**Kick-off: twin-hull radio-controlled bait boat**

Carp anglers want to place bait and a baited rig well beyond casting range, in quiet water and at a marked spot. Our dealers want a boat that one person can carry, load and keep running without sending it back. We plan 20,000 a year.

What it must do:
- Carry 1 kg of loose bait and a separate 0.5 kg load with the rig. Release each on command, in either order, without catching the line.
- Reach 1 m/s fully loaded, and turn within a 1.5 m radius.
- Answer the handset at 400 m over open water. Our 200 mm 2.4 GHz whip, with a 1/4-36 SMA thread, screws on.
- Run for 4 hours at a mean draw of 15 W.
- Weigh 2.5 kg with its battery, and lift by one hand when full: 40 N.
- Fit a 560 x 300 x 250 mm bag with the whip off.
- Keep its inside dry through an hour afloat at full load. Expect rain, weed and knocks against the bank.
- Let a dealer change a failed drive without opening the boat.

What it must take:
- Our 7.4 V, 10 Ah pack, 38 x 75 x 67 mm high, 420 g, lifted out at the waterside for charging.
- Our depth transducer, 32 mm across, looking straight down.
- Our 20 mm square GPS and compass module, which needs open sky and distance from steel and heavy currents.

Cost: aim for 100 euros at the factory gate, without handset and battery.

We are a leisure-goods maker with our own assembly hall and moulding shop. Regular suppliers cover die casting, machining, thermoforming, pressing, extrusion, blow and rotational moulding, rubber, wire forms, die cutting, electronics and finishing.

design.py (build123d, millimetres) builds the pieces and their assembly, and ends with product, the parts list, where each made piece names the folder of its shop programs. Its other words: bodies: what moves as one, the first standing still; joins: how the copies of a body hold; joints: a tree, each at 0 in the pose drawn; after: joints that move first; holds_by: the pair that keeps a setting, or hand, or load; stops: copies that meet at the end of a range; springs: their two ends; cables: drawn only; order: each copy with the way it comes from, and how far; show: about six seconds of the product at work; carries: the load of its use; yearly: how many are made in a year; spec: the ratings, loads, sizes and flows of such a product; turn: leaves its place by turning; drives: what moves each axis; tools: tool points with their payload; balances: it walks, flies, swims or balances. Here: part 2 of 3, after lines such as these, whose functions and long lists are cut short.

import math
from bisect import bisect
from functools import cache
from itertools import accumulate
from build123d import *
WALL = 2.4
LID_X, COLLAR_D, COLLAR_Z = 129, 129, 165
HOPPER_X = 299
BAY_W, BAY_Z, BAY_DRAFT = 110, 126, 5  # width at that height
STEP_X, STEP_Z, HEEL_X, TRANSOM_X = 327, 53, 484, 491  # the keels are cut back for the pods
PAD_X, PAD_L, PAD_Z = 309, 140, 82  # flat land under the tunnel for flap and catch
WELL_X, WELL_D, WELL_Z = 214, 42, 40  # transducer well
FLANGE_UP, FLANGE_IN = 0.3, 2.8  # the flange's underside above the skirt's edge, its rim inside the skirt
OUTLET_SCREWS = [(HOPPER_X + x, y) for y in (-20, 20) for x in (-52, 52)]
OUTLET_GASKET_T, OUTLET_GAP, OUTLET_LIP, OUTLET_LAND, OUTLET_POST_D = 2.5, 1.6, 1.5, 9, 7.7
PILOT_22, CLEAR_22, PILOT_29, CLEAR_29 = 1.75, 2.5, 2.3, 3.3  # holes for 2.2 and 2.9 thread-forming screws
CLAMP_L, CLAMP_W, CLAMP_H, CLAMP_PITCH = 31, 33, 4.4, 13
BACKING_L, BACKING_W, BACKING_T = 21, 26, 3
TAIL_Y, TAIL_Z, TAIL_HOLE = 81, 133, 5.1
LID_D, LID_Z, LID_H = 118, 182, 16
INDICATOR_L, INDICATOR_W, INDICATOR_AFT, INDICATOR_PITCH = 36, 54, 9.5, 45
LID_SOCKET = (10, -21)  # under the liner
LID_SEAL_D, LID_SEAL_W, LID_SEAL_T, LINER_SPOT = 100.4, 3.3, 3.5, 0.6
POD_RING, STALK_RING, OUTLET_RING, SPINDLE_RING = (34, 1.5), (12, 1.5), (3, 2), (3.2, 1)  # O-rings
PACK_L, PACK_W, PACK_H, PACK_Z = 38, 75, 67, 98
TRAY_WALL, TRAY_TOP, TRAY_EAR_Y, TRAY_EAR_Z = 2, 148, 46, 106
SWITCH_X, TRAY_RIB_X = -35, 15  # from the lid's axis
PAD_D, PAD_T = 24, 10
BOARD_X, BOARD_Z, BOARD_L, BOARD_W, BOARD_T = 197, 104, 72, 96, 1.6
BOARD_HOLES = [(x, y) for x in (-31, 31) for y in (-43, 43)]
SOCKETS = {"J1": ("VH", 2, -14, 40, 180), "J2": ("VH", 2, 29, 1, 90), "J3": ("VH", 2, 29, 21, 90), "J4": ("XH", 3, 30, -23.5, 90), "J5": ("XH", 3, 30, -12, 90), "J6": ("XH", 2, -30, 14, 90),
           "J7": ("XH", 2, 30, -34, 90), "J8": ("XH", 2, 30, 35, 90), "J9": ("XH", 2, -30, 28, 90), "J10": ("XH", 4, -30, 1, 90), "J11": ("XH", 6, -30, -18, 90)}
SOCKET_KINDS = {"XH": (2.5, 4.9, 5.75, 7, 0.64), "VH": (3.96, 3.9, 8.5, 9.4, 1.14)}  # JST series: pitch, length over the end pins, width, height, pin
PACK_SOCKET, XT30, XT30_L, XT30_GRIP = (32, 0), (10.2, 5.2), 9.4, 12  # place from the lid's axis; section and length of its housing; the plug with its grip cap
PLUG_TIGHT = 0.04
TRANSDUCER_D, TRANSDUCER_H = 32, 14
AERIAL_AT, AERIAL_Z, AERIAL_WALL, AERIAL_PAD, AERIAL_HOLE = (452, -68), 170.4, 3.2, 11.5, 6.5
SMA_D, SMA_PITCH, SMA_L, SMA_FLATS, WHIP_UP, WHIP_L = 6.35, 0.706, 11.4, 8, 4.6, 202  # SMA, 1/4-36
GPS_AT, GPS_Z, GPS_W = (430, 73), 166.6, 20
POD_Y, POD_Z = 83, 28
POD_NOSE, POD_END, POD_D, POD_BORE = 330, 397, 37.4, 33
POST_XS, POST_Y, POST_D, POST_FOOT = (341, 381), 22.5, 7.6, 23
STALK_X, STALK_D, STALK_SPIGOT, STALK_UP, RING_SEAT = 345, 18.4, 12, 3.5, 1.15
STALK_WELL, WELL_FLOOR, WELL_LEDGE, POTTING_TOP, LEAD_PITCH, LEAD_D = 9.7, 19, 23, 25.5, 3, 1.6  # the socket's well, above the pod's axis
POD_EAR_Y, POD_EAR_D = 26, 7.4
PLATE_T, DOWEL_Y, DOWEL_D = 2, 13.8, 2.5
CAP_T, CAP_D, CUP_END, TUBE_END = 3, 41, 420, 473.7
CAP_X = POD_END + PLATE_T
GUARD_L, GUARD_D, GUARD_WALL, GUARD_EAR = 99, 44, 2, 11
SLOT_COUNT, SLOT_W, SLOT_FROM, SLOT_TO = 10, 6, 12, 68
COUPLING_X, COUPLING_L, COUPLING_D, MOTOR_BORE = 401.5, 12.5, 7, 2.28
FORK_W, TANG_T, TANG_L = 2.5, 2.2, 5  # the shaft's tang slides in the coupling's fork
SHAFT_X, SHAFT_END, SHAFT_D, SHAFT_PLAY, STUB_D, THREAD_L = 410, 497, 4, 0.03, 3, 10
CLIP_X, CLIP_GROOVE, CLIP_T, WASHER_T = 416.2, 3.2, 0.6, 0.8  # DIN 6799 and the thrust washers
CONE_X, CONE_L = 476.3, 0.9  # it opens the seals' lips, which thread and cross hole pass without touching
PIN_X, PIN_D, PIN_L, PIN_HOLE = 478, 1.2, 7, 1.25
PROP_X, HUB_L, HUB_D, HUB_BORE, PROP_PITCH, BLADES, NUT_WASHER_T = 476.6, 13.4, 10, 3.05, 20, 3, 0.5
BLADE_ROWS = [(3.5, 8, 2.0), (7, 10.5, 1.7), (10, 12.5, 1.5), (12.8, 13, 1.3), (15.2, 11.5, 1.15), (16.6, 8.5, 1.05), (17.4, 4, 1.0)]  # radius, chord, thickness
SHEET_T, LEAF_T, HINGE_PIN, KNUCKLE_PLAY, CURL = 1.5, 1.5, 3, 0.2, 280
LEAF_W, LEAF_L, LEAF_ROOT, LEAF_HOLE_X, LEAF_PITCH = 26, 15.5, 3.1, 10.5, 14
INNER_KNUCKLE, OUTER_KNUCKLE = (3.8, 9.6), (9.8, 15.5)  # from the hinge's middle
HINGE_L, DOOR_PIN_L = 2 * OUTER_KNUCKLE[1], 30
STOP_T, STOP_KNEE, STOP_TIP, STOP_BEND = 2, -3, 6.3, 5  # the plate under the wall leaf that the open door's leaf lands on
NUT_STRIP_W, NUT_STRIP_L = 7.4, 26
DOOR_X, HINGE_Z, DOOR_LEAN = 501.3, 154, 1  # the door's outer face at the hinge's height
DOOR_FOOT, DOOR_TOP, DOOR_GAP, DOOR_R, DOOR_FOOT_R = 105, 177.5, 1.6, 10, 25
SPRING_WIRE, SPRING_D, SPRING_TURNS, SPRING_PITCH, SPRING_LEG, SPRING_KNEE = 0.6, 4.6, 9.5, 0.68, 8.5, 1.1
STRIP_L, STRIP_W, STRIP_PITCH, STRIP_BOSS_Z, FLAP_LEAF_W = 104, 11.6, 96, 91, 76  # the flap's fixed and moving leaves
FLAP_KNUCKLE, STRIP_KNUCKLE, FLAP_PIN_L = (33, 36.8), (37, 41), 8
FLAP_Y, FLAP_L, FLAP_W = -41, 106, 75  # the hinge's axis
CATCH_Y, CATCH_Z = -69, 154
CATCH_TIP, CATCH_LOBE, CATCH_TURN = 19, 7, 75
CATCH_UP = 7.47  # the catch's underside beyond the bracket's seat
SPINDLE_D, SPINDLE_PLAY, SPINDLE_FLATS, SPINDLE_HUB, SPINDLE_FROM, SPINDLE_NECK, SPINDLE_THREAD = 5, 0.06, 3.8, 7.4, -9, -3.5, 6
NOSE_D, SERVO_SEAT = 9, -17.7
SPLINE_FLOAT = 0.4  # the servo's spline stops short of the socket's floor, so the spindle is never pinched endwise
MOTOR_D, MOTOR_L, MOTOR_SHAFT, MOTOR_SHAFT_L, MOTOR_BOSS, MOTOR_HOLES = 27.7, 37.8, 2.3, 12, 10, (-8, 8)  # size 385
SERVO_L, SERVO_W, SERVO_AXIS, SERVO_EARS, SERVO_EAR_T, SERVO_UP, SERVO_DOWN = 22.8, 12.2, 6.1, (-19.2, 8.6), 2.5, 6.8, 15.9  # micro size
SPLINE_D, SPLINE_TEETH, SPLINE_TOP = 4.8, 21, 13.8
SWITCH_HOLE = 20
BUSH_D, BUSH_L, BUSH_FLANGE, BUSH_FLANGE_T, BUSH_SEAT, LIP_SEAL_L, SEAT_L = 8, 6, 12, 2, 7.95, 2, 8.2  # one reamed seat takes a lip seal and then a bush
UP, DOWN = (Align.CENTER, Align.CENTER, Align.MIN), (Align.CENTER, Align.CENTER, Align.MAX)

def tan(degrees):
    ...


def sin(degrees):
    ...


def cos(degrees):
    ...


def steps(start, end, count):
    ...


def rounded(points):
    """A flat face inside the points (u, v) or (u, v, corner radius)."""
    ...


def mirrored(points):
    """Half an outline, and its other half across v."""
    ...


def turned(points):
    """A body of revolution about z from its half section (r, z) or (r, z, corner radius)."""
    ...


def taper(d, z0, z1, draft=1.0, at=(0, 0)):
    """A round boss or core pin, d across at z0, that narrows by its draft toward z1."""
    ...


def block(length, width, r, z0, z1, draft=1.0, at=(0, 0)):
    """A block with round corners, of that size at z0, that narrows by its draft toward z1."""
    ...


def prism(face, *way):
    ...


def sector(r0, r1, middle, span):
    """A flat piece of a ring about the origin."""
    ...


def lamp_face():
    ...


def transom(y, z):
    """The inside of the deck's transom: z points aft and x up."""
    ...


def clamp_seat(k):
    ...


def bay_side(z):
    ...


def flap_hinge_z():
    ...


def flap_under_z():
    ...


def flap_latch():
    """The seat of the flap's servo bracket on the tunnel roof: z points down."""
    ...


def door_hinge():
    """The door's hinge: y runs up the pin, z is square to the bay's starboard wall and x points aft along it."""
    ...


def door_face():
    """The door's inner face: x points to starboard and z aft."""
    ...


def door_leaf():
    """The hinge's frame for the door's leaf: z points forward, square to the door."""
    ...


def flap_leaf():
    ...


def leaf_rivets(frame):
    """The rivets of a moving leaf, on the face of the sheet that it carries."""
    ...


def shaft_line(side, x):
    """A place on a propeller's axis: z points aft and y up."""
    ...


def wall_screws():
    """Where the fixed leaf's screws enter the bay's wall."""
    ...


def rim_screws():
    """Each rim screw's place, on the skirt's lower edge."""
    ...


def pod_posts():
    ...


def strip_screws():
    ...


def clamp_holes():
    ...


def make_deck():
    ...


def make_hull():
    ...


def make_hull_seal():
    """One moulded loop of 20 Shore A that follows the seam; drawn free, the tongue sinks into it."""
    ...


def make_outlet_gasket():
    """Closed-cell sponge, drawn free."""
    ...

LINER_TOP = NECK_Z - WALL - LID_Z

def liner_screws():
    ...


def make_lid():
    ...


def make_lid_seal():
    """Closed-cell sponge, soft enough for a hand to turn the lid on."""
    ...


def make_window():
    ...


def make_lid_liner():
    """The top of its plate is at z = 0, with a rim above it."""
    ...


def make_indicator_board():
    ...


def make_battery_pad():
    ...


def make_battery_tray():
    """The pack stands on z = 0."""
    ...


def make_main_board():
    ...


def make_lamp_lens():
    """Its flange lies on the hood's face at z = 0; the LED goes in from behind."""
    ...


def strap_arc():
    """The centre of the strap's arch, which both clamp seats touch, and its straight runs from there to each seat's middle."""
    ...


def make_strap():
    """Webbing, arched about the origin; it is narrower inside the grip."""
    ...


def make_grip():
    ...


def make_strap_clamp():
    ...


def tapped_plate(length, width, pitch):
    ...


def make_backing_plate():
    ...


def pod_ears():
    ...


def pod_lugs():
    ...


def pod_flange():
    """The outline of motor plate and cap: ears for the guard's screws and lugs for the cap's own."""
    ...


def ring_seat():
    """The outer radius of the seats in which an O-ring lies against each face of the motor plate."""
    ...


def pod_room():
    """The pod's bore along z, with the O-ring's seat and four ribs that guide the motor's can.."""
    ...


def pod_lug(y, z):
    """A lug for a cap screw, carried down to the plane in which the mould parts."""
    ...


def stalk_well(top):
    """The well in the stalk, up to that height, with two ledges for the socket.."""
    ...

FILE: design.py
def make_pod():
    """Its open end is at x = 0; four posts and the stalk with the leads' socket rise to the keel's step."""
    r, nose, top, foot = POD_D / 2, POD_NOSE - POD_END, STEP_Z - POD_Z, POST_FOOT - POD_Z
    along, stalk = Plane.YZ.location, (STALK_X - POD_END, 0)
    posts = [(x - POD_END, y) for x in POST_XS for y in (-POST_Y, POST_Y)]
    with BuildPart() as pod:
        add(along * turned([(0, nose), (r, nose + 1, 9), (r, -8), (CAP_D / 2, -6), (CAP_D / 2, 0), (0, 0)]))
        add([taper(POST_D + 0.4, 0, z, 1, at) for at in posts for z in (top, foot)])
        add([block(3, 2 * POST_Y, 0.5, 0, z, 1, (x - POD_END, 0)) for x in POST_XS for z in (top - 0.5, foot + 0.5)])
        add(taper(STALK_D + 0.3, 12, top, 0.7, stalk))
        add([along * taper(POD_EAR_D, -14, 0, 0, at) for at in pod_ears()])
        add(along * block(2 * POD_EAR_Y, 3, 0.5, -15, 0, 0))
        add([pod_lug(*at) for at in pod_lugs()])
        add(along * pod_room(), mode=Mode.SUBTRACT)
        add(taper(STALK_SPIGOT + 4.2, top, top - RING_SEAT, 0, stalk), mode=Mode.SUBTRACT)  # seat of the O-ring
        add(taper(STALK_SPIGOT + 0.1, top - RING_SEAT, top + STALK_UP, 1, stalk))
        add(Pos(stalk) * stalk_well(top + STALK_UP), mode=Mode.SUBTRACT)
        add([taper(LEAD_D + 0.2, WELL_FLOOR, 12, 0, (stalk[0], y)) for y in (-LEAD_PITCH / 2, LEAD_PITCH / 2)], mode=Mode.SUBTRACT)
        add([taper(CLEAR_29, 0, z, -0.55, at) for at in posts for z in (top, foot)], mode=Mode.SUBTRACT)
        add([along * taper(PILOT_29 + 0.1, 0, -11, 0.5, at) for at in pod_ears()] + [along * taper(PILOT_22 + 0.05, 0, -10, 0.5, at) for at in pod_lugs()], mode=Mode.SUBTRACT)
    return pod.part


def make_pod_cap():
    """Its flange lies on the motor plate at z = 0."""
    cup, end, seat = CUP_END - CAP_X, TUBE_END - CAP_X, BUSH_SEAT / 2
    pilot = CAP_D / 2 - GUARD_WALL - 0.15
    outside = [(13.3, 1), (13.2, CAP_T), (8.8, cup + 1), (6.7, cup + 3), (6.1, end)]
    inside = [(seat + 0.3, end), (seat, end - 0.4), (seat, end - SEAT_L), (3.3, end - SEAT_L), (3.05, (cup + end) / 2), (3.3, cup + SEAT_L), (seat, cup + SEAT_L), (seat, cup + 0.4), (seat + 0.3, cup),
              (6.5, cup), (11, CAP_T), (11.1, 0), (13.3, 0)]
    with BuildPart() as cap:
        extrude(pod_flange(), CAP_T, dir=(0, 0, 1))
        Cylinder(12, CAP_T, align=UP, mode=Mode.SUBTRACT)
        add(turned(outside + inside))
        add(turned([(pilot, CAP_T), (pilot, CAP_T + 2), (pilot - 0.4, CAP_T + 2.5), (pilot - 1.6, CAP_T + 2.5), (pilot - 1.7, CAP_T)]))  # the guard's pilot
        with BuildSketch():
            Circle(ring_seat())
            Circle(POD_BORE / 2 + 0.1, mode=Mode.SUBTRACT)
        extrude(amount=RING_SEAT, mode=Mode.SUBTRACT)
        add([taper(DOWEL_D, 0, 0.2 - PLATE_T, 1, (0, y)) for y in (-DOWEL_Y, DOWEL_Y)])
    return cap.part


def make_motor_plate():
    """It lies between pod and cap, with its rim in the water: the motor is bedded on it in heat paste and cooled through it."""
    with BuildPart() as plate:
        with BuildSketch():
            add(pod_flange())
            Circle(MOTOR_BOSS / 2 + 0.05, mode=Mode.SUBTRACT)
            with Locations([(x, 0) for x in MOTOR_HOLES]):
                Circle(1.3, mode=Mode.SUBTRACT)
            with Locations((0, -DOWEL_Y), (0, DOWEL_Y)):
                Circle(DOWEL_D / 2 + 0.05, mode=Mode.SUBTRACT)
        extrude(amount=PLATE_T)
    return plate.part


def guard_slots():
    """Each slot of the weed guard is drawn along x or y, whichever lies nearer."""
    slots, r = [], CAP_D / 2 - 0.3
    for a in (360 / SLOT_COUNT * (k + 0.5) for k in range(SLOT_COUNT)):
        way = 90 * round(a / 90)
        middle, out = (r * sin(a - way), (SLOT_FROM + SLOT_TO) / 2), r * cos(a - way)
        slots.append(Rot(0, 0, way) * Plane.YZ.location * block(SLOT_W * cos(a - way) - 0.5, SLOT_TO - SLOT_FROM - 0.5, 1.3, out - 7, out + 7, -2, middle))
    return slots


def make_guard():
    """Slotted cage and ring shroud; it seats on the cap at z = 0."""
    r0, r1 = CAP_D / 2, GUARD_D / 2
    with BuildPart() as guard:
        add(turned([(r0 - GUARD_WALL, 0), (r0, 0), (r1, GUARD_L, 0.6), (r1 - GUARD_WALL, GUARD_L, 0.6)]))
        add(guard_slots(), mode=Mode.SUBTRACT)
        outside = max(guard.faces().filter_by(GeomType.CONE), key=lambda face: face.area)
        fillet([edge for slot in outside.inner_wires() for edge in slot.edges()], 0.5)
        with BuildSketch():
            with GridLocations(2 * POD_EAR_Y, 0, 2, 1):
                Circle(POD_EAR_D / 2)
            Rectangle(2 * POD_EAR_Y, 3)
            Circle(r0 - 1, mode=Mode.SUBTRACT)
        extrude(amount=GUARD_EAR)
        add([taper(CLEAR_29, GUARD_EAR, 0, -0.6, at) for at in pod_ears()], mode=Mode.SUBTRACT)
        add(taper(2 * (r0 - GUARD_WALL) + 1, 0, 1, 40), mode=Mode.SUBTRACT)  # lead-in over the propeller and the cap's pilot
    return guard.part


def blade_chords(hand):
    """Radius, half chord as a vector across and along the shaft, and axial thickness of each blade section."""
    angles = [math.atan(PROP_PITCH / (2 * math.pi * r)) for r, _, _ in BLADE_ROWS]
    return [(r, Vector(0, math.cos(a), hand * math.sin(a)) * (chord / 2), thick / math.cos(a)) for (r, chord, thick), a in zip(BLADE_ROWS, angles)]


def propeller(hand):
    """The hub's front is at z = 0, with the slot for the drive pin."""
    sections = []
    for r, half, thick in blade_chords(hand):
        middle = Vector(r, 0, HUB_L / 2)
        faces = [[middle + half * t + Vector(0, 0, way * (thick if t == 0 else thick / 4 + 0.7) / 2) for t in (-way, 0, way)] for way in (1, -1)]
        sections.append(Wire([Edge.make_spline(faces[0]), Edge.make_line(faces[0][2], faces[1][0]), Edge.make_spline(faces[1]), Edge.make_line(faces[1][2], faces[0][0])]))
    blade = Solid.make_loft(sections)
    with BuildPart() as screw:
        add(turned([(0, 0), (HUB_D / 2 - 0.1, 0), (HUB_D / 2, 3), (HUB_D / 2 - 0.07, HUB_L - 3), (HUB_D / 2 - 1.4, HUB_L), (0, HUB_L)]))
        add([Rot(0, 0, 360 / BLADES * k) * blade for k in range(BLADES)])
        add([taper(HUB_BORE, 0, HUB_L, 0), taper(SHAFT_D + 0.2, 0, CONE_L, 0)], mode=Mode.SUBTRACT)
        with BuildSketch():
            SlotOverall(PIN_L + 0.5, PIN_D + 0.15, rotation=90)
        extrude(amount=PIN_X + PIN_D / 2 - PROP_X, mode=Mode.SUBTRACT)
    return screw.part


def make_propeller_right():
    return propeller(1)


def make_propeller_left():
    return propeller(-1)


def make_shaft():
    """From the tang at z = 0: the clip's groove, the ground journal, and a thinner stub with the drive pin's hole and an M3 thread."""
    length, clip, cone = SHAFT_END - SHAFT_X, CLIP_X - SHAFT_X, CONE_X - SHAFT_X
    r, stub, groove = (SHAFT_D - SHAFT_PLAY) / 2, STUB_D / 2, CLIP_GROOVE / 2
    with BuildPart() as shaft:
        add(turned([(0, 0), (r - 0.3, 0), (r, 0.3), (r, clip), (groove, clip), (groove, clip + CLIP_T + 0.05), (r, clip + CLIP_T + 0.05), (r, cone), (stub, cone + CONE_L), (stub, length - 0.4), (stub - 0.4, length), (0, length)]))
        with Locations([(way * (TANG_T + SHAFT_D) / 2, 0) for way in (-1, 1)]):
            Box(SHAFT_D, SHAFT_D, TANG_L, align=UP, mode=Mode.SUBTRACT)
        with Locations(Location((0, 0, PIN_X - SHAFT_X), (90, 0, 0))):
            Cylinder(PIN_HOLE / 2, 2 * SHAFT_D, mode=Mode.SUBTRACT)
    return shaft.part


def make_coupling():
    """It is pressed on until the motor's shaft is flush with the floor of its fork, and passes torque but no thrust.."""
    r, bore = COUPLING_D / 2, MOTOR_BORE / 2
    with BuildPart() as coupling:
        add(turned([(bore + 0.3, 0), (r - 0.4, 0), (r, 0.4), (r, COUPLING_L - 0.4), (r - 0.4, COUPLING_L), (FORK_W / 2 + 0.6, COUPLING_L), (bore, COUPLING_L - FORK_W / 2 - 0.6 + bore), (bore, 0.3)]))
        with Locations((0, 0, POD_END + MOTOR_SHAFT_L - COUPLING_X)):
            Box(FORK_W, 2 * COUPLING_D, COUPLING_L, align=UP, mode=Mode.SUBTRACT)
    return coupling.part


# Hinges: the pin runs along y, the leaf lies under it and points to -x
def knuckle_spans(span):
    return [(-span[1], -span[0]), span]


def leaf_plate(span, width=LEAF_W):
    """The flat of a leaf, up to where its two knuckles start to curl."""
    with BuildSketch() as plate:
        add(rounded([(-LEAF_L, -width / 2, 1.5), (-LEAF_ROOT, -width / 2), (-LEAF_ROOT, width / 2), (-LEAF_L, width / 2, 1.5)]))
        add([rounded([(-4, a), (0, a), (0, b), (-4, b)]) for a, b in knuckle_spans(span)])
        with Locations((-LEAF_HOLE_X, -LEAF_PITCH / 2), (-LEAF_HOLE_X, LEAF_PITCH / 2)):
            Circle(1.55, mode=Mode.SUBTRACT)
    return plate.sketch.face()


def strip_plate():
    with BuildSketch() as plate:
        RectangleRounded(STRIP_W, STRIP_L, 2)
        with Locations((-LEAF_ROOT, 0)):
            RectangleRounded(STRIP_W, 2 * STRIP_KNUCKLE[1] + 3.8, 0.5, align=(Align.MIN, Align.CENTER), mode=Mode.SUBTRACT)
        add([rounded([(-4, a), (0, a), (0, b), (-4, b)]) for a, b in knuckle_spans(STRIP_KNUCKLE)])
        with GridLocations(0, STRIP_PITCH, 1, 2):
            Circle(CLEAR_22 / 2, mode=Mode.SUBTRACT)
    return plate.sketch.face()


def leaf(plate, span, bore):
    with BuildPart() as part:
        add(Pos(0, 0, -bore / 2) * prism(plate, 0, 0, -LEAF_T))
        add([prism(Plane.XZ.offset(-a) * sector(bore / 2, bore / 2 + LEAF_T, CURL / 2 - 90, CURL), 0, b - a, 0) for a, b in knuckle_spans(span)])
    return part.part


def make_door_leaf():
    return leaf(leaf_plate(INNER_KNUCKLE), INNER_KNUCKLE, HINGE_PIN + KNUCKLE_PLAY)


def make_flap_leaf():
    return leaf(leaf_plate(FLAP_KNUCKLE, FLAP_LEAF_W), FLAP_KNUCKLE, HINGE_PIN + KNUCKLE_PLAY)


def make_wall_leaf():
    return leaf(leaf_plate(OUTER_KNUCKLE, HINGE_L), OUTER_KNUCKLE, HINGE_PIN)


def stop_outline():
    with BuildSketch() as outline:
        add(rounded([(x, y, 1.5) for x, y in ((-LEAF_L, -HINGE_L / 2), (STOP_TIP, -HINGE_L / 2), (STOP_TIP, HINGE_L / 2), (-LEAF_L, HINGE_L / 2))]))
        with Locations((-LEAF_HOLE_X, -LEAF_PITCH / 2), (-LEAF_HOLE_X, LEAF_PITCH / 2)):
            Circle(1.7, mode=Mode.SUBTRACT)
    return outline.sketch.face()


def make_stop_plate():
    """It lies on the wall at z = 0; aft of the transom it is bent away from the door leaf's knuckles."""
    reach = STOP_TIP - STOP_KNEE
    tip = (STOP_KNEE + reach * cos(STOP_BEND), -reach * sin(STOP_BEND))
    side = [(-LEAF_L, 0), (STOP_KNEE, 0, STOP_T), tip, (tip[0] + STOP_T * sin(STOP_BEND), tip[1] + STOP_T * cos(STOP_BEND)), (STOP_KNEE + STOP_T * tan(STOP_BEND / 2), STOP_T, 2 * STOP_T), (-LEAF_L, STOP_T)]
    with BuildPart() as plate:
        extrude(Plane.XZ * rounded(side), HINGE_L, both=True)
        extrude(stop_outline(), 2 * STOP_T, both=True, mode=Mode.INTERSECT)
    return plate.part


def make_nut_strip():
    return tapped_plate(NUT_STRIP_L, NUT_STRIP_W, LEAF_PITCH)


def make_flap_strip():
    return leaf(strip_plate(), STRIP_KNUCKLE, HINGE_PIN)


def spring_legs():
    """In the hinge's frame, each leg's root, knee and tip: one lies on the wall leaf and the other on the door, which winds the coil up as it shuts."""
    root, y = SPRING_D / 2 * cos(45), SPRING_TURNS * SPRING_PITCH / 2
    wall, door = (SPRING_WIRE - HINGE_PIN) / 2, (HINGE_PIN + KNUCKLE_PLAY) / 2 - SHEET_T - SPRING_WIRE / 2
    return ([Vector(-root, y, -root), Vector(-2 * root - wall, y, wall), Vector(-SPRING_LEG, y, wall)],
            [Vector(root, -y, root), Vector(door, -y, 2 * root - door), Vector(door, -y, SPRING_LEG)])


def make_door_spring():
    legs = spring_legs()
    start = Plane((0, legs[0][0].Y, 0), x_dir=(-1, 0, -1), z_dir=(0, -1, 0))
    coil = start * Edge.make_helix(SPRING_PITCH, SPRING_TURNS * SPRING_PITCH, SPRING_D / 2)
    ends = [Face(Wire.make_circle(SPRING_WIRE / 2, Plane(coil @ t, z_dir=coil % t))) for t in (0, 1)]
    with BuildPart() as spring:
        sweep(ends[0], coil, is_frenet=True)
        for end, leg in zip(ends, legs):
            with BuildLine() as path:
                FilletPolyline(*leg, radius=SPRING_KNEE)
            sweep(end, path.wire())
    return spring.part


def door_outline():
    rise = lambda z: (z - HINGE_Z) / cos(DOOR_LEAN)
    hinge = door_face().location.inverse() * door_leaf().location
    with BuildSketch() as outline:
        add(rounded(mirrored([(bay_side(DOOR_FOOT) - DOOR_GAP, rise(DOOR_FOOT), DOOR_FOOT_R), (bay_side(DOOR_TOP) - DOOR_GAP, rise(DOOR_TOP), DOOR_R)])))
        with Locations(Location((hinge.position.X, hinge.position.Y), -BAY_DRAFT)):
            RectangleRounded(8, HINGE_L + 1.4, 0.8, mode=Mode.SUBTRACT)  # room for the knuckles
        with Locations([tuple(door_face().to_local_coords(p.position))[:2] for p in leaf_rivets(door_leaf())]):
            Circle(1.55, mode=Mode.SUBTRACT)
    return outline.sketch.face()


def make_door():
    with BuildPart() as door:
        extrude(door_outline(), SHEET_T, dir=(0, 0, 1))
    return door.part


def make_flap():
    with BuildPart() as flap:
        with BuildSketch():
            RectangleRounded(FLAP_L, FLAP_W, 8)
            with Locations([(p.position.X - HOPPER_X, p.position.Y) for p in leaf_rivets(flap_leaf())]):
                Circle(1.55, mode=Mode.SUBTRACT)
        extrude(amount=SHEET_T)
    return flap.part


# Catches: the spindle's axis is z, the bracket is glued on at z = 0
def make_catch():
    with BuildPart() as catch:
        with BuildSketch():
            add(rounded(mirrored([(0, -CATCH_TIP - 3.4, 2.6), (CATCH_LOBE + 4.6, 0.6, 3), (0, 9.4, 4)])))
            with Locations((CATCH_LOBE, 0), (-CATCH_LOBE, 0), (0, 4 - CATCH_TIP)):
                Circle(0.95, mode=Mode.SUBTRACT)  # the least that a punch bears in this sheet
            add(Face(Wire.make_circle(SPINDLE_D / 2 + 0.03)) & Face.make_rect(SPINDLE_FLATS + 0.08, 2 * SPINDLE_D), mode=Mode.SUBTRACT)
        extrude(amount=SHEET_T)
    return catch.part


def spline_points(play=0.0):
    """The servo's output spline."""
    return [((SPLINE_D / 2 + play - 0.3 * (k % 2)) * cos(a), (SPLINE_D / 2 + play - 0.3 * (k % 2)) * sin(a)) for k, a in enumerate(steps(0, 360, 2 * SPLINE_TEETH)[:-1])]


SOCKET_TOP = SERVO_SEAT - SERVO_EAR_T + SPLINE_TOP + SPLINE_FLOAT  # the floor of the spindle's socket
SPINDLE_TOP = CATCH_UP + SHEET_T - 0.1
GROOVE_Z, GROOVE_W, GROOVE_D = -2, 1.4, 3.4  # for the O-ring


def make_spindle():
    r, hub, drill = (SPINDLE_D - SPINDLE_PLAY) / 2, SPINDLE_HUB / 2, SPLINE_D / 2 - 0.3
    outside = [(hub - 0.3, SPINDLE_FROM), (hub, SPINDLE_FROM + 0.3), (hub, SPINDLE_NECK), (r, SPINDLE_NECK), (r, GROOVE_Z), (GROOVE_D / 2, GROOVE_Z), (GROOVE_D / 2, GROOVE_Z + GROOVE_W), (r, GROOVE_Z + GROOVE_W),
               (r, SPINDLE_TOP - 0.3), (r - 0.3, SPINDLE_TOP)]
    end = SPINDLE_TOP - SPINDLE_THREAD
    inside = [(1.25, SPINDLE_TOP), (1.25, end), (1.025, end), (1.025, end - 1.4), (0, end - 2), (0, SOCKET_TOP + 0.8 + 0.6 * drill), (drill, SOCKET_TOP + 0.8), (drill, SPINDLE_FROM)]  # M2.5
    with BuildPart() as spindle:
        add(turned(outside + inside))
        with BuildSketch(Plane.XY.offset(SPINDLE_FROM)):
            Polygon(*spline_points(0.02), align=None)
        extrude(amount=SOCKET_TOP - SPINDLE_FROM, mode=Mode.SUBTRACT)
        with Locations([(way * (SPINDLE_FLATS + 2) / 2, 0, CATCH_UP) for way in (-1, 1)]):
            Box(2, 2 * SPINDLE_D, 2, align=UP, mode=Mode.SUBTRACT)
    return spindle.part


def make_servo_bracket():
    middle, length = sum(SERVO_EARS) / 2, SERVO_EARS[1] - SERVO_EARS[0]
    with BuildPart() as bracket:
        with BuildSketch():
            with Locations((middle, 0)):
                RectangleRounded(length + 5.2, SERVO_W, 3)
        extrude(amount=-2)
        add([taper(NOSE_D - 0.06, 0, CATCH_UP - 0.5, 0.6), taper(NOSE_D, -2, SPINDLE_NECK + 0.1, 1)])
        add([taper(4.6, -2, SERVO_SEAT, 0.55, (x, 0)) for x in SERVO_EARS])
        add(block(13, 1.6, 0.3, -2, -8.6, 1, (SERVO_EARS[0] + 7, 0)))
        add([taper(1.65, SERVO_SEAT, SERVO_SEAT + 7, 0.5, (x, 0)) for x in SERVO_EARS], mode=Mode.SUBTRACT)
        add([taper(2.1, 0, SERVO_SEAT + 9, 1, (x, 0)) for x in SERVO_EARS], mode=Mode.SUBTRACT)  # cored from the glued side
        add(turned([(0, SPINDLE_NECK), (SPINDLE_D / 2 + 0.4, SPINDLE_NECK), (SPINDLE_D / 2, SPINDLE_NECK + 0.8), (SPINDLE_D / 2, CATCH_UP), (0, CATCH_UP)]), mode=Mode.SUBTRACT)
    return bracket.part


# Bought parts
def make_screw(d, length, pointed=False):
    """A pan head screw with a cross recess: ISO 7045, or thread-forming."""
    head, high = (1.9 * d, 0.83 * d) if pointed else {2.5: (5, 2.1), 3: (5.6, 2.4)}[d]
    tip = [(0.1 * d, -length), (d / 2, 0.8 * d - length)] if pointed else [(0.38 * d, -length), (d / 2, 0.12 * d - length)]
    with BuildPart() as screw:
        add(turned([(0, -length), *tip, (d / 2, 0), (head / 2, 0), (head / 2, high, high * 0.5), (0, high)]))
        with BuildSketch(Plane.XY.offset(high)):
            Rectangle(d, d / 4)
            Rectangle(d / 4, d)
        extrude(amount=-high * 0.55, mode=Mode.SUBTRACT)
    return screw.part


def make_washer(bore, d, thick):
    with BuildPart() as washer:
        with BuildSketch():
            Circle(d / 2)
            Circle(bore / 2, mode=Mode.SUBTRACT)
        extrude(amount=thick)
    return washer.part


def make_e_clip():
    with BuildPart() as clip:
        with BuildSketch():
            Circle(3.5)
            Circle(CLIP_GROOVE / 2, mode=Mode.SUBTRACT)
            Rectangle(2.7, 4, align=(Align.CENTER, Align.MIN), mode=Mode.SUBTRACT)
        extrude(amount=CLIP_T)
    return clip.part


def make_nut(d, flats, high, collar=0):
    with BuildPart() as nut:
        with BuildSketch():
            RegularPolygon(flats / 2, 6, major_radius=False)
        extrude(amount=high)
        if collar:
            add(taper(flats - 0.3, high, high + collar, 14))
        add(taper(d, 0, high + collar, 0), mode=Mode.SUBTRACT)
    return nut.part


def make_rivet(d, grip):
    head, high = 0.87 * d, 0.6 * d
    with BuildPart() as rivet:
        add(turned([(0, high), (head, high, high - 0.1), (head, 0), (d / 2, 0), (d / 2, -grip), (head, -grip), (head, -grip - high, high - 0.1), (0, -grip - high)]))
    return rivet.part


def make_pin(d, length):
    with BuildPart() as pin:
        Cylinder(d / 2, length, align=UP)
        chamfer(pin.edges().filter_by(GeomType.CIRCLE), d / 10)
    return pin.part


def make_o_ring(bore, cord):
    with BuildPart() as ring:
        Torus((bore + cord) / 2, cord / 2)
    return ring.part


def make_flanged_bush():
    bore, r = SHAFT_D / 2, BUSH_D / 2
    with BuildPart() as bush:
        add(turned([(bore, -BUSH_L), (r - 0.2, -BUSH_L), (r, 0.2 - BUSH_L), (r, 0), (BUSH_FLANGE / 2, 0), (BUSH_FLANGE / 2, BUSH_FLANGE_T), (bore, BUSH_FLANGE_T)]))
    return bush.part


def make_lip_seal():
    """4 x 8 x 2, drawn free: its rubber skin is 0.2 over the seat. The lip faces the water at +z."""
    with BuildPart() as seal:
        add(turned([(2.3, 0), (3.8, 0), (4.1, 0.3), (4.1, LIP_SEAL_L), (3.4, LIP_SEAL_L), (3.4, 0.7), (2.8, 0.7), (2.7, 1.8), (2.3, 1.8), (1.9, 1.4), (2.3, 0.7)]))
    return seal.part


def make_led():
    with BuildPart() as led:
        add(turned([(0, 0), (2.9, 0), (2.9, 1), (2.5, 1), (2.5, 8.6, 2.4), (0, 8.6)]))
        Box(3, 0.5, 4, align=DOWN)
    return led.part


def make_motor():
    with BuildPart() as motor:
        r = MOTOR_D / 2
        add(turned([(0, -3), (MOTOR_SHAFT / 2 + 0.02, -3), (MOTOR_SHAFT / 2 + 0.02, 2), (MOTOR_BOSS / 2, 2), (MOTOR_BOSS / 2, 0), (r, 0, 0.9), (r, 5.5 - MOTOR_L), (r - 0.5, 5.5 - MOTOR_L), (r - 0.5, -MOTOR_L),
                    (MOTOR_BOSS / 2, -MOTOR_L), (MOTOR_BOSS / 2, -MOTOR_L - 2.5), (0, -MOTOR_L - 2.5)]))
        with Locations((-9, 0, -MOTOR_L), (9, 0, -MOTOR_L)):
            Box(0.4, 2.8, 5, align=DOWN)  # terminals
        add([taper(2.5, 0, -3, 0, (x, 0)) for x in MOTOR_HOLES], mode=Mode.SUBTRACT)
    return motor.part


def make_motor_shaft():
    with BuildPart() as shaft:
        add(taper(MOTOR_SHAFT, -2.9, MOTOR_SHAFT_L, 0))
        chamfer(shaft.edges().group_by(Axis.Z)[-1], 0.2)
    return shaft.part


def make_servo():
    middle = SERVO_AXIS - SERVO_L / 2
    with BuildPart() as case:
        add(block(SERVO_L, SERVO_W, 0.6, -SERVO_DOWN, SERVO_UP, 0, (middle, 0)))
        add(block(32.3, SERVO_W - 0.2, 1, 0, SERVO_EAR_T, 0, (middle, 0)))
        add([taper(11.6, SERVO_UP, SERVO_UP + 4, 0), taper(5.6, SERVO_UP, SERVO_UP + 4, 0, (-6.6, 0))])
        add([taper(2, 0, SERVO_EAR_T, 0, (x, 0)) for x in SERVO_EARS] + [taper(SPLINE_D + 0.1, SERVO_UP + 2, SERVO_UP + 4, 0)], mode=Mode.SUBTRACT)
    return case.part


def make_servo_output():
    with BuildPart() as output:
        add(taper(SPLINE_D, SERVO_UP + 2, SERVO_UP + 4.2, 0))
        with BuildSketch(Plane.XY.offset(SPLINE_TOP)):
            Polygon(*spline_points(), align=None)
        extrude(amount=SERVO_UP + 4 - SPLINE_TOP)
    return output.part


def make_switch():
    r = SWITCH_HOLE / 2 - 0.15
    with BuildPart() as body:
        add(turned([(0, -14), (r, -14), (r, 0), (11.5, 0), (11.5, 2, 1), (0, 2)]))
        with BuildSketch(Plane.XZ):
            add([rounded([(s * (r - 1), -TRAY_WALL), (s * (r + 0.8), -TRAY_WALL), (s * (r - 0.2), -13), (s * (r - 1), -13)]) for s in (-1, 1)])
        extrude(amount=2.5, both=True)  # sprung wings
        Sphere(8.5, mode=Mode.SUBTRACT)
        with Locations((0, -3.5, -14), (0, 3.5, -14)):
            Box(4.8, 0.8, 8, align=DOWN)  # terminals
    return body.part


def make_rocker():
    with BuildPart() as rocker:
        Sphere(8.4)
        with BuildSketch(Plane.YZ):
            Polygon((-10, -4), (10, -4), (10, 5.4), (0, 1.8), (-10, 1.8), align=None)
        extrude(amount=10, both=True, mode=Mode.INTERSECT)
    return rocker.part

def make_pack():
    """Eight 18650 cells and their protection board in shrink sleeve."""
    with BuildPart() as pack:
        add(block(PACK_L, PACK_W, 9, 0, PACK_H, 0))
        fillet(pack.edges().group_by(Axis.Z)[0] + pack.edges().group_by(Axis.Z)[-1], 2)
    return pack.part


def make_pack_socket():
    """XT30U with pins; its mouth is at z = 0."""
    with BuildPart() as socket:
        add(block(*XT30, 0.4, 0, -XT30_L, 0))
        add([taper(2.4, -XT30_L, -XT30_L - 3, 0, (x, 0)) for x in (-2.5, 2.5)])  # solder cups
        add(block(XT30[0] - 1.6, XT30[1] - 1.4, 0.8, 0, -5, 0), mode=Mode.SUBTRACT)
    return socket.part


def make_pack_plug():
    with BuildPart() as plug:
        add(block(XT30[0] - 1.6 + PLUG_TIGHT, XT30[1] - 1.4 + PLUG_TIGHT, 0.8, 0, -5, 0))
        add(block(*XT30, 0.4, 0, XT30_GRIP, 0))
    return plug.part


def make_gps_module():
    """Its patch aerial is stuck under the deck at z = 0."""
    with BuildPart() as module:
        add(block(18, 18, 1.5, 0, -4, 0))
        add(block(GPS_W, GPS_W, 1, -4, -5, 0))
        add(block(13, 15, 0.5, -5, -7.4, 0, (2.5, 0)))  # shield can
        add(block(4.2, 10, 0.3, -5, -8, 0, (2.2 - GPS_W / 2, 0)))  # socket
    return module.part


def make_aerial_socket():
    """SMA bulkhead socket; its flange lies under the deck at z = 0, and its lead is crimped in below."""
    with BuildPart() as socket:
        with BuildSketch():
            RegularPolygon(SMA_FLATS / 2, 6, major_radius=False)
        extrude(amount=-2)
        add(turned([(0, -8), (1.2, -8), (1.2, -4), (2.2, -4), (2.2, -2), (SMA_D / 2, -2), (SMA_D / 2, SMA_L - 0.4), (SMA_D / 2 - 0.4, SMA_L), (2.3, SMA_L), (2.3, SMA_L - 1.9), (0, SMA_L - 1.9)]))
    return socket.part


def make_aerial():
    """A whip that screws on at z = 0: a ribbed boot, a cone, the rod and its cap."""
    thread = SMA_L - AERIAL_WALL - WHIP_UP
    ribs = [point for z in (25, 28, 31) for point in ((6.5, z - 0.6), (6, z), (6.5, z + 0.6))]
    with BuildPart() as whip:
        add(turned([(0, thread), (SMA_D / 2, thread), (SMA_D / 2, 0), (5.8, 0, 0.6), (5.8, 7), (6.5, 8), *ribs, (6.5, 37), (4.8, 40.5), (3.5, 60, 1.2), (1.4, 60.5), (1.4, WHIP_L - 12), (2.4, WHIP_L - 11), (2.4, WHIP_L, 2), (0, WHIP_L)]))
    return whip.part


def make_potting():
    """Epoxy, poured round the socket's foot and its leads: it shuts the pod off from the hull."""
    with BuildPart() as potting:
        add(stalk_well(POTTING_TOP))
        with Locations((0, 0, WELL_LEDGE)):
            Box(SOCKET_KINDS["XH"][2], sum(SOCKET_KINDS["XH"][:2]), POTTING_TOP, align=UP, mode=Mode.SUBTRACT)
        add([taper(LEAD_D, WELL_FLOOR, WELL_LEDGE, 0, (0, y)) for y in (-LEAD_PITCH / 2, LEAD_PITCH / 2)], mode=Mode.SUBTRACT)
    return potting.part


def make_transducer():
    with BuildPart() as puck:
        add(turned([(0, 0), (TRANSDUCER_D / 2, 0, 1), (TRANSDUCER_D / 2, TRANSDUCER_H, 2), (3, TRANSDUCER_H), (2.5, TRANSDUCER_H + 5), (0, TRANSDUCER_H + 5)]))
    return puck.part


def make_socket(kind, ways):
    """A shrouded board socket with its keyway; it stands on the board at z = 0."""
    pitch, ends, width, high, _ = SOCKET_KINDS[kind]
    length = pitch * (ways - 1) + ends
    with BuildPart() as socket:
        Box(length, width, high, align=UP)
        with Locations((0, 0, 2)):
            Box(length - 1.6, width - 1.6, high, align=UP, mode=Mode.SUBTRACT)
        with Locations((0, width / 2, 3)):
            Box(1.5, 2, high, align=UP, mode=Mode.SUBTRACT)
    return socket.part


def make_plug(kind, ways):
    pitch, ends, width, high, _ = SOCKET_KINDS[kind]
    length = pitch * (ways - 1) + ends
    with BuildPart() as plug:
        with Locations((0, 0, 2)):
            Box(length - 1.6 + PLUG_TIGHT, width - 1.6 + PLUG_TIGHT, high, align=UP)
        with Locations((0, 0, high + 1)):
            Box(length, width - 1.6, 1.8, align=UP)
        with Locations((0, width / 2 - 0.8, 3.5)):
            Box(1.3, 1.4, high - 3.5, align=UP)  # key
    return plug.part


SIDES = (-1, 1)  # port, starboard
FLIP = Rot(180, 0, 0)
LID = Pos(LID_X, 0, LID_Z)
LINER = LID * Pos(0, 0, LINER_TOP)
LID_PLUG = LINER * Plane((*LID_SOCKET, -WALL - SOCKET_KINDS["XH"][2] / 2), x_dir=(-1, 0, 0), z_dir=(0, -1, 0)).location
STALKS = [Pos(STALK_X, side * POD_Y, POD_Z) for side in SIDES]
POD_PLUGS = [stalk * Location((0, 0, WELL_LEDGE), 90) for stalk in STALKS]
GPS = Pos(*GPS_AT, GPS_Z)
SWITCH = Pos(LID_X + SWITCH_X, 0, TRAY_TOP)
AERIAL = Pos(*AERIAL_AT, AERIAL_Z)
CONNECTOR = Pos(LID_X, 0, TRAY_TOP + 1) * Pos(*PACK_SOCKET)
LATCHES = [transom(CATCH_Y, CATCH_Z).location, flap_latch().location]
SERVOS = [latch * Pos(0, 0, SERVO_SEAT - SERVO_EAR_T) for latch in LATCHES]
LAMPS = [lamp_face() * Pos(0, 0, -8)] + [transom(side * TAIL_Y, TAIL_Z) * Pos(0, 0, -1) for side in SIDES]
HINGES = [door_hinge().location, Plane((HOPPER_X, FLAP_Y, flap_hinge_z()), x_dir=(0, 1, 0), z_dir=(0, 0, -1)).location]
BAY_WALL = HINGES[0] * Pos(0, 0, -HINGE_PIN / 2 - LEAF_T - STOP_T)


def on_shafts(x, place=Location()):
    return [shaft_line(side, x) * place for side in SIDES]


def socket_place(name):
    _, _, x, y, turn = SOCKETS[name]
    return Location((BOARD_X + x, y, BOARD_Z + BOARD_T), turn)


def sockets(*kind):
    return [socket_place(name) for name, row in SOCKETS.items() if row[:2] == kind]


def copies(piece, places):
    return [place * piece for place in places]


if __name__ == "__main__":
    small_screw, board_screw, deck_screw, led = make_screw(2.2, 6.5, True), make_screw(2.9, 9.5, True), make_screw(3, 10), make_led()
    rim_screw, long_screw, bush, lip_seal, washer = make_screw(2.2, 8, True), make_screw(2.2, 13, True), make_flanged_bush(), make_lip_seal(), make_washer(4.3, 9, WASHER_T)
    assembly = Compound(children=[
        Location() * make_hull(),  # Hull-1
        Location() * make_deck(),  # Deck-1
        Location() * make_hull_seal(),  # Hull seal-1
        Pos(HOPPER_X, 0, PAD_Z + WALL) * make_outlet_gasket(),  # Outlet gasket-1
        *copies(rim_screw, [Pos(x, y, z + FLANGE_UP - 0.2) * FLIP for x, y, z in rim_screws()]),  # Rim screw
        *copies(long_screw, [Pos(x, y, PAD_Z) * FLIP for x, y in OUTLET_SCREWS]),  # Outlet screw
        *copies(make_o_ring(*OUTLET_RING), [Pos(x, y, PAD_Z + WALL + OUTLET_GAP / 2) for x, y in OUTLET_SCREWS]),  # Outlet O-ring
        LID * make_lid(),  # Lid-1
        LID * make_window(),  # Window-1
        LID * Pos(0, 0, -WALL - LID_SEAL_T) * make_lid_seal(),  # Lid seal-1
        LINER * make_lid_liner(),  # Lid liner-1
        *copies(small_screw, [LINER * Pos(x, y, LINER_SPOT - WALL) * FLIP for x, y in liner_screws()]),  # Liner screw
        LINER * make_indicator_board(),  # Indicator board-1
        *copies(small_screw, [LINER * Pos(0, side * INDICATOR_PITCH / 2, BOARD_T) for side in SIDES]),  # Indicator screw
        LID_PLUG * make_socket("XH", 2),  # Lid socket-1
        LID_PLUG * make_plug("XH", 2),  # Lid plug-1
        LINER * Pos(0, 0, -WALL - PAD_T) * make_battery_pad(),  # Battery pad-1
        Pos(LID_X, 0, PACK_Z) * make_battery_tray(),  # Battery tray-1
        *copies(board_screw, [Pos(LID_X, side * TRAY_EAR_Y, TRAY_EAR_Z + WALL) for side in SIDES]),  # Tray screw
        Pos(LID_X, 0, PACK_Z) * make_pack(),  # Battery pack-1
        CONNECTOR * make_pack_socket(),  # Battery socket-1
        CONNECTOR * make_pack_plug(),  # Battery plug-1
        SWITCH * make_switch(),  # Main switch-1
        SWITCH * make_rocker(),  # Switch rocker-1
        GPS * make_gps_module(),  # GPS module-1
        Pos(WELL_X, 0, WELL_Z + WALL) * make_transducer(),  # Depth transducer-1
        Pos(BOARD_X, 0, BOARD_Z) * make_main_board(),  # Main board-1
        *copies(board_screw, [Pos(BOARD_X + x, y, BOARD_Z + BOARD_T) for x, y in BOARD_HOLES]),  # Board screw
        *copies(make_socket("VH", 2), sockets("VH", 2)),  # Socket VH2
        *copies(make_socket("XH", 2), sockets("XH", 2)),  # Socket XH2
        *copies(make_socket("XH", 3), sockets("XH", 3)),  # Socket XH3
        *copies(make_socket("XH", 4), sockets("XH", 4)),  # Socket XH4
        *copies(make_socket("XH", 6), sockets("XH", 6)),  # Socket XH6
        *copies(make_plug("VH", 2), sockets("VH", 2)),  # Plug VH2
        *copies(make_plug("XH", 2), sockets("XH", 2)),  # Plug XH2
        *copies(make_plug("XH", 3), sockets("XH", 3)),  # Plug XH3
        *copies(make_plug("XH", 4), sockets("XH", 4)),  # Plug XH4
        *copies(make_plug("XH", 6), sockets("XH", 6)),  # Plug XH6
        AERIAL * Pos(0, 0, -AERIAL_WALL) * make_aerial_socket(),  # Aerial socket-1
        AERIAL * make_nut(SMA_D, SMA_FLATS, 2.2),  # Aerial nut-1
        AERIAL * Pos(0, 0, WHIP_UP) * make_aerial(),  # Aerial-1
        lamp_face() * make_lamp_lens(),  # Lamp lens-1
        LAMPS[0] * led,  # Bow lamp-1
        *copies(led, LAMPS[1:]),  # Tail lamp
        Pos(strap_arc()[0]) * make_strap(),  # Strap-1
        Pos(strap_arc()[0]) * make_grip(),  # Grip-1
        *copies(make_strap_clamp(), [clamp_seat(0), clamp_seat(1)]),  # Strap clamp
        *copies(make_backing_plate(), [clamp_seat(k).offset(-WALL - BACKING_T) for k in (0, 1)]),  # Backing plate
        *copies(deck_screw, [hole * Pos(0, 0, CLAMP_H - 0.8) for hole in clamp_holes()]),  # Clamp screw
        *copies(make_pod(), [Pos(POD_END, side * POD_Y, POD_Z) for side in SIDES]),  # Motor pod
        *copies(make_screw(2.9, 38, True), [Pos(x, y, POST_FOOT) * FLIP for x, y in pod_posts()]),  # Pod screw
        *copies(make_o_ring(*STALK_RING), [stalk * Pos(0, 0, STEP_Z - POD_Z - RING_SEAT / 2) for stalk in STALKS]),  # Stalk O-ring
        *copies(make_socket("XH", 2), POD_PLUGS),  # Pod socket
        *copies(make_plug("XH", 2), POD_PLUGS),  # Pod plug
        *copies(make_potting(), STALKS),  # Stalk potting
        *copies(make_o_ring(*POD_RING), on_shafts(POD_END - RING_SEAT / 2)),  # Pod O-ring
        *copies(make_pod_cap(), on_shafts(CAP_X)),  # Pod cap
        *copies(make_o_ring(*POD_RING), on_shafts(CAP_X + RING_SEAT / 2)),  # Cap O-ring
        *copies(long_screw, [cap * Pos(*at) for cap in on_shafts(CAP_X + CAP_T) for at in pod_lugs()]),  # Cap screw
        *copies(bush, on_shafts(CUP_END, FLIP)),  # Fore bush
        *copies(bush, on_shafts(TUBE_END)),  # Aft bush
        *copies(lip_seal, on_shafts(CUP_END + SEAT_L - LIP_SEAL_L)),  # Fore seal
        *copies(lip_seal, on_shafts(TUBE_END - SEAT_L)),  # Aft seal
        *copies(make_motor(), on_shafts(POD_END)),  # Motor
        *copies(make_motor_shaft(), on_shafts(POD_END)),  # Motor shaft
        *copies(make_motor_plate(), on_shafts(POD_END)),  # Motor plate
        *copies(make_screw(2.5, 4), [plate * Pos(x, 0) for plate in on_shafts(CAP_X) for x in MOTOR_HOLES]),  # Motor screw
        *copies(make_coupling(), on_shafts(COUPLING_X)),  # Coupling
        *copies(make_e_clip(), on_shafts(CLIP_X)),  # Shaft clip
        *copies(washer, on_shafts(CLIP_X + CLIP_T)),  # Fore washer
        *copies(washer, on_shafts(PROP_X - WASHER_T)),  # Aft washer
        *copies(make_shaft(), on_shafts(SHAFT_X)),  # Propeller shaft
        *copies(make_pin(PIN_D, PIN_L), on_shafts(PIN_X, Location((0, PIN_L / 2, 0), (90, 0, 0)))),  # Drive pin
        shaft_line(-1, PROP_X) * make_propeller_left(),  # Left propeller-1
        shaft_line(1, PROP_X) * make_propeller_right(),  # Right propeller-1
        *copies(make_washer(3.2, 7, NUT_WASHER_T), on_shafts(PROP_X + HUB_L)),  # Nut washer
        *copies(make_nut(STUB_D, 5.5, 2.4, 1.6), on_shafts(PROP_X + HUB_L + NUT_WASHER_T)),  # Propeller nut
        *copies(make_guard(), on_shafts(CAP_X + CAP_T)),  # Weed guard
        *copies(make_screw(2.9, 25, True), [ears * Pos(*at) for ears in on_shafts(CAP_X + CAP_T + GUARD_EAR) for at in pod_ears()]),  # Guard screw
        door_face() * make_door(),  # Door-1
        Pos(HOPPER_X, 0, flap_under_z()) * make_flap(),  # Flap-1
        door_leaf() * make_door_leaf(),  # Door leaf-1
        flap_leaf() * make_flap_leaf(),  # Flap leaf-1
        *copies(make_rivet(3, SHEET_T + LEAF_T), leaf_rivets(door_leaf()) + leaf_rivets(flap_leaf())),  # Rivet
        HINGES[0] * make_wall_leaf(),  # Wall leaf-1
        HINGES[1] * make_flap_strip(),  # Flap strip-1
        *copies(rim_screw, [Pos(x, y, PAD_Z - LEAF_T) * FLIP for x, y in strip_screws()]),  # Strip screw
        HINGES[0] * Location((0, DOOR_PIN_L / 2, 0), (90, 0, 0)) * make_pin(HINGE_PIN, DOOR_PIN_L),  # Door pin-1
        *copies(make_pin(HINGE_PIN, FLAP_PIN_L), [HINGES[1] * Location((0, side * STRIP_KNUCKLE[1], 0), (side * 90, 0, 0)) for side in SIDES]),  # Flap pin
        HINGES[0] * make_door_spring(),  # Door spring-1
        BAY_WALL * make_stop_plate(),  # Stop plate-1
        BAY_WALL * Location((-LEAF_HOLE_X, 0, -WALL - BACKING_T), 90) * make_nut_strip(),  # Nut strip-1
        *copies(deck_screw, [hole * Pos(0, 0, STOP_T + LEAF_T) for hole in wall_screws()]),  # Hinge screw
        *copies(make_servo_bracket(), LATCHES),  # Servo bracket
        *copies(make_servo(), SERVOS),  # Servo
        *copies(make_servo_output(), SERVOS),  # Servo output
        *copies(make_screw(2, 8, True), [servo * Pos(x, 0) * FLIP for servo in SERVOS for x in SERVO_EARS]),  # Servo screw
        *copies(make_spindle(), LATCHES),  # Catch spindle
        *copies(make_o_ring(*SPINDLE_RING), [latch * Pos(0, 0, GROOVE_Z + GROOVE_W / 2) for latch in LATCHES]),  # Spindle O-ring
        *copies(make_catch(), [latch * Pos(0, 0, CATCH_UP) for latch in LATCHES]),  # Catch
        *copies(make_screw(2.5, 5), [latch * Pos(0, 0, CATCH_UP + SHEET_T) for latch in LATCHES]),  # Catch screw
    ])


AFT, FORE, ABOVE, BELOW = (1, 0, 0), (-1, 0, 0), (0, 0, 1), (0, 0, -1)
BLACK, RED, STEEL = "black plastic", "red plastic", "stainless steel"
MOTOR = "small brushed DC motor 385, 7.4 V, 8500 rpm, 1.2 ohm, with 100 nF suppression capacitors"
SERVO = "hobby servo micro 13 g, metal gears, 0.18 N m, with potentiometer"
ROCKER = "snap-in rocker switch for a round 20 mm hole, on-off, 10 A"
CONNECTORS = sorted({row[:2] for row in SOCKETS.values()})


def named(piece, *numbers):
    return [f"{piece}-{n}" for n in numbers]


def run(piece, count, after=0):
    return named(piece, *range(after + 1, after + count + 1))


def put(what, way=None, travel=30):
    return {"put": [what] if isinstance(what, str) else what} | ({"from": way, "travel": travel} if way else {})


def made(folder, material, finish, **more):
    return {"folder": folder, "material": material, "finish": finish} | more


def bought(name, material, finish, grams, **more):
    return {"bought": name, "material": material, "finish": finish, "grams": grams} | more


def stainless(name):
    return {"bought": name, "material": "stainless steel A2", "finish": STEEL}


def o_ring(size):
    return {"bought": "ORING {:g}x{:g}".format(*size), "material": "rubber NBR"}


def jst(part, kind, ways):
    name, heavy = "board socket" if part == "Socket" else "crimp plug", kind == "VH"
    return bought(f"JST {kind} {name}, {ways} ways, keyed, {10 if heavy else 3} A", "pa6", "white plastic", 0.12 * ways * (2 if heavy else 1))


def thread(male, d, pitch, start, end):
    return {"male": male, "d": d, "pitch": pitch, "from": start, "to": end}


def tapped_pair(pitch):
    return [thread(False, 3, 0.5, (x, 0, 0), (x, 0, BACKING_T)) for x in (-pitch / 2, pitch / 2)]


def drive_steps(n):
    """Pod n is built, shut and leak-tested on the bench, and then screwed under its keel."""
    one = lambda piece, way=None, travel=30: put(f"{piece}-{n}", way, travel)
    shaft = [one("Propeller shaft"), one("Fore washer", FORE), one("Shaft clip", BELOW)]
    cap = [one("Pod cap"), one("Fore seal", FORE, 40), one("Fore bush", FORE, 40), one("Aft seal", AFT), one("Aft bush", AFT), put(f"@shaft {n}", FORE, 110), one("Aft washer", AFT), one("Drive pin", ABOVE),
           put(("Left propeller-1", "Right propeller-1")[n - 1], AFT), one("Nut washer", AFT), one("Propeller nut", AFT), one("Cap O-ring", FORE)]
    motor = [put([f"Motor-{n}", f"Motor shaft-{n}"]), one("Coupling", AFT), one("Motor plate", AFT), put(run("Motor screw", 2, 2 * n - 2), AFT)]
    pod = [one("Motor pod"), one("Pod socket", ABOVE), one("Stalk potting") | {"in_place": "poured"}, one("Pod O-ring", AFT), put(f"@motor {n}", AFT, 60), put(f"@cap {n}", AFT, 30),
           put(run("Cap screw", 3, 3 * n - 3), AFT), one("Stalk O-ring", ABOVE)]
    groups = [{"group": f"{name} {n}", "steps": steps} for name, steps in (("shaft", shaft), ("cap", cap), ("motor", motor), ("pod", pod))]
    return [*groups, put(f"@pod {n}", BELOW, 60), put(run("Pod screw", 4, 4 * n - 4), BELOW, 60), one("Pod plug", ABOVE)]


def latch_steps(n):
    inward = -Plane(LATCHES[n - 1]).z_dir
    spindle = [put(f"Catch spindle-{n}"), put(f"Spindle O-ring-{n}", -inward)]
    latch = [put(f"Servo bracket-{n}"), put(f"@spindle {n}", inward), put([f"Servo-{n}", f"Servo output-{n}"], inward), put(run("Servo screw", 2, 2 * n - 2), inward)]
    return [{"group": f"spindle {n}", "steps": spindle}, {"group": f"latch {n}", "steps": latch}]


def catch_steps(n):
    return [put(f"{piece}-{n}", Plane(LATCHES[n - 1]).z_dir) for piece in ("Catch", "Catch screw")]


def connectors(part):
    return [name for kind in CONNECTORS for name in run("{} {}{}".format(part, *kind), len(sockets(*kind)))]


def plugs(*names):
    """The plugs that go into these sockets of the main board."""
    listed = [name for kind in CONNECTORS for name, row in SOCKETS.items() if row[:2] == kind]
    return [plug for plug, name in zip(connectors("Plug"), listed) if name in names]


def lead(d, finish, *points, on_lid=0):
    """A cable through the points; each is passed in the mean direction of the two runs that meet there."""
    points = [Vector(p) for p in points]
    runs = [(b - a).normalized() for a, b in zip(points, points[1:])]
    ways = [(a + b).normalized() for a, b in zip(runs[:1] + runs, runs + runs[-1:])]
    return {"d": d, "finish": finish, "through": [["lid" if k < on_lid else "frame", p, way] for k, (p, way) in enumerate(zip(points, ways))]}


def into(name, way=0.0, rise=10):
    """The last two points of a lead, which comes down into its plug, so many ways from the middle."""
    pitch, _, _, high, _ = SOCKET_KINDS[SOCKETS[name][0]]
    return [(socket_place(name) * Pos(way * pitch, 0, high + 2.8 + z)).position for z in (rise, 0)]


def loom(socket, start, across, *way, on_lid=0):
    """Thin cores side by side, one for each way of the plug; they leave the start spread along across."""
    count, cores = SOCKETS[socket][1], []
    for k, colour in enumerate([BLACK, RED, "yellow plastic", "white plastic", "green plastic", "blue plastic"][:count]):
        place = k - (count - 1) / 2
        spread = [Vector(p) + Vector(across) * place for p in start] + [Vector(p) + Vector(0, 1.1, 1.1) * place for p in way]
        cores.append(lead(1.1, colour, *spread, *into(socket, place, 8), on_lid=on_lid))
    return cores


def keel_loop(x, y):
    """A loop that hangs in a keel, from aft to fore."""
    return [(x + 32, y, 100), (x + 22, y, 52), (x, y, 34), (x - 22, y, 52), (x - 32, y, 100)]


def out_of(place, *points):
    return [(place * Pos(*p)).position for p in points]


def motor_lead(side, pole):
    """In the pod, from a tag of the motor to the potted socket; a turn of slack in the nose lets the motor stand outside the pod to be soldered on."""
    tag, way = POD_END - MOTOR_L - 5 - STALK_X, pole * LEAD_PITCH / 2
    coil = [(-1.5 - 7 * sin(a), pole * y, -2 - 7 * cos(a)) for a, y in zip(steps(0, 450, 10), steps(7.5, 3, 10))]
    points = [(tag, 9 * pole, 0), (tag - 3, 9.5 * pole, -3.5), (3, 9 * pole, -7), *coil, (-6, 2.5 * pole, 3), (-1.5, 2 * pole, 8.5), (0, way, 12.5), (0, way, 15), (0, way, WELL_FLOOR), (0, way, WELL_LEDGE)]
    return lead(LEAD_D, RED if pole > 0 else BLACK, *out_of(STALKS[side > 0], *points))


def pod_lead(side, pole):
    """From the pod's plug to the main board, with a loop in the keel that lets the pod be drawn down and unplugged from outside."""
    y, socket = side * POD_Y, "J2" if side < 0 else "J3"
    way = [*out_of(POD_PLUGS[side > 0], (1.25 * pole, 0, 9.8), (1.25 * pole, 0, 16)), (334, y + pole, 78), (318, y + pole, 66), (308, y + pole, 34), (290, side * 78 + pole, 20), (274, side * 74 + pole, 38),
           (266, side * 72 + pole, 84), (250, side * 68 + pole, 118), (234, side * 44 + pole, 146 + pole), (226, side * 13 + 11 + 2 * pole, 142)]
    return lead(LEAD_D, RED if pole > 0 else BLACK, *way, *into(socket, pole / 2))


hinge, tips = door_hinge(), [leg[-1] for leg in spring_legs()]
tabs = out_of(SWITCH, (0, -3.5, -22), (0, 3.5, -22))

product = {
    "name": "Twin-hull radio-controlled bait boat",
    "yearly": 20000,
    "balances": True,
    "pieces": {
        "Hull": made("hull", "ABS", BLACK),
        "Deck": made("deck", "ABS", BLACK),
        "Hull seal": made("hull_seal", "silicone", "grey rubber"),
        "Outlet gasket": made("outlet_gasket", "foam", "black rubber"),
        "Lid": made("lid", "ABS", BLACK),
        "Lid seal": made("lid_seal", "foam", "black rubber"),
        "Window": made("window", "PC", "white plastic"),
        "Lid liner": made("lid_liner", "ABS", BLACK),
        "Indicator board": made("indicator_board", "FR4", "green plastic"),
        "Battery pad": made("battery_pad", "foam", "black rubber"),
        "Battery tray": made("battery_tray", "ABS", BLACK),
        "Main board": made("main_board", "FR4", "green plastic"),
        "Lamp lens": made("lamp_lens", "PC", "clear"),
        "Strap": made("strap", "fabric", "#26262a plastic"),
        "Grip": made("grip", "rubber EPDM", "black rubber"),
        "Strap clamp": made("strap_clamp", "PA6-GF30", BLACK),
        "Backing plate": made("backing_plate", "stainless steel 304", STEEL, threads=tapped_pair(CLAMP_PITCH)),
        "Motor pod": made("motor_pod", "ABS", BLACK),
        "Pod cap": made("pod_cap", "ABS", BLACK),
        "Motor plate": made("motor_plate", "aluminium 5052-H32", "aluminium"),
        "Coupling": made("coupling", "brass C360", "brass"),
        "Propeller shaft": made("propeller_shaft", "stainless steel 316", STEEL, threads=[thread(True, STUB_D, 0.5, (0, 0, SHAFT_END - SHAFT_X), (0, 0, SHAFT_END - SHAFT_X - THREAD_L))]),
        "Left propeller": made("propeller_left", "PA6-GF30", BLACK),
        "Right propeller": made("propeller_right", "PA6-GF30", BLACK),
        "Weed guard": made("weed_guard", "ABS", BLACK),
        "Door": made("door", "aluminium 5052-H32", "aluminium"),
        "Flap": made("flap", "stainless steel 304", "blackened steel"),
        "Door leaf": made("door_leaf", "stainless steel 304", STEEL),
        "Flap leaf": made("flap_leaf", "stainless steel 304", STEEL),
        "Wall leaf": made("wall_leaf", "stainless steel 304", STEEL),
        "Stop plate": made("stop_plate", "stainless steel 304", STEEL),
        "Nut strip": made("nut_strip", "stainless steel 304", STEEL, threads=tapped_pair(LEAF_PITCH)),
        "Flap strip": made("flap_strip", "stainless steel 304", STEEL),
        "Door spring": made("door_spring", "stainless spring steel 301", STEEL, flexible=True),
        "Catch": made("catch", "stainless steel 304", STEEL),
        "Catch spindle": made("catch_spindle", "brass C360", "brass", threads=[thread(False, 2.5, 0.45, (0, 0, SPINDLE_TOP), (0, 0, SPINDLE_TOP - SPINDLE_THREAD))]),
        "Servo bracket": made("servo_bracket", "ABS", BLACK),
        "Motor": bought(MOTOR, "steel", "zinc steel", 75.2, threads=[thread(False, 2.5, 0.45, (x, 0, 0), (x, 0, -3)) for x in MOTOR_HOLES]),
        "Motor shaft": bought(MOTOR, "steel", "steel", 0.48),
        "Servo": bought(SERVO, "pa6, glass-filled", BLACK, 12.7),
        "Servo output": bought(SERVO, "brass", "brass", 0.69),
        "Main switch": bought(ROCKER, "pa6", BLACK, 4.1),
        "Switch rocker": bought(ROCKER, "pc", BLACK, 1.6),
        "Battery pack": bought("lithium-ion battery pack 2S4P 7.4 V 10 Ah with protection board and thermistor", "cells in PVC sleeve", "blue plastic", 420),
        "Battery socket": bought("XT30U connector with pins, 2 poles, 15 A", "pa6", "yellow plastic", 1),
        "Battery plug": bought("XT30U connector with shrouded sleeves and grip cap, 2 poles, 15 A", "pa6", "yellow plastic", 1.2),
        "GPS module": bought("GPS and compass module 20 x 20 with patch aerial, 5 V 50 mA", "FR4 and ceramic", "#b08a5a plastic", 8),
        "Depth transducer": bought("echo sounder transducer 125 kHz with serial output, potted, 5 V 60 mA", "epoxy", BLACK, 26),
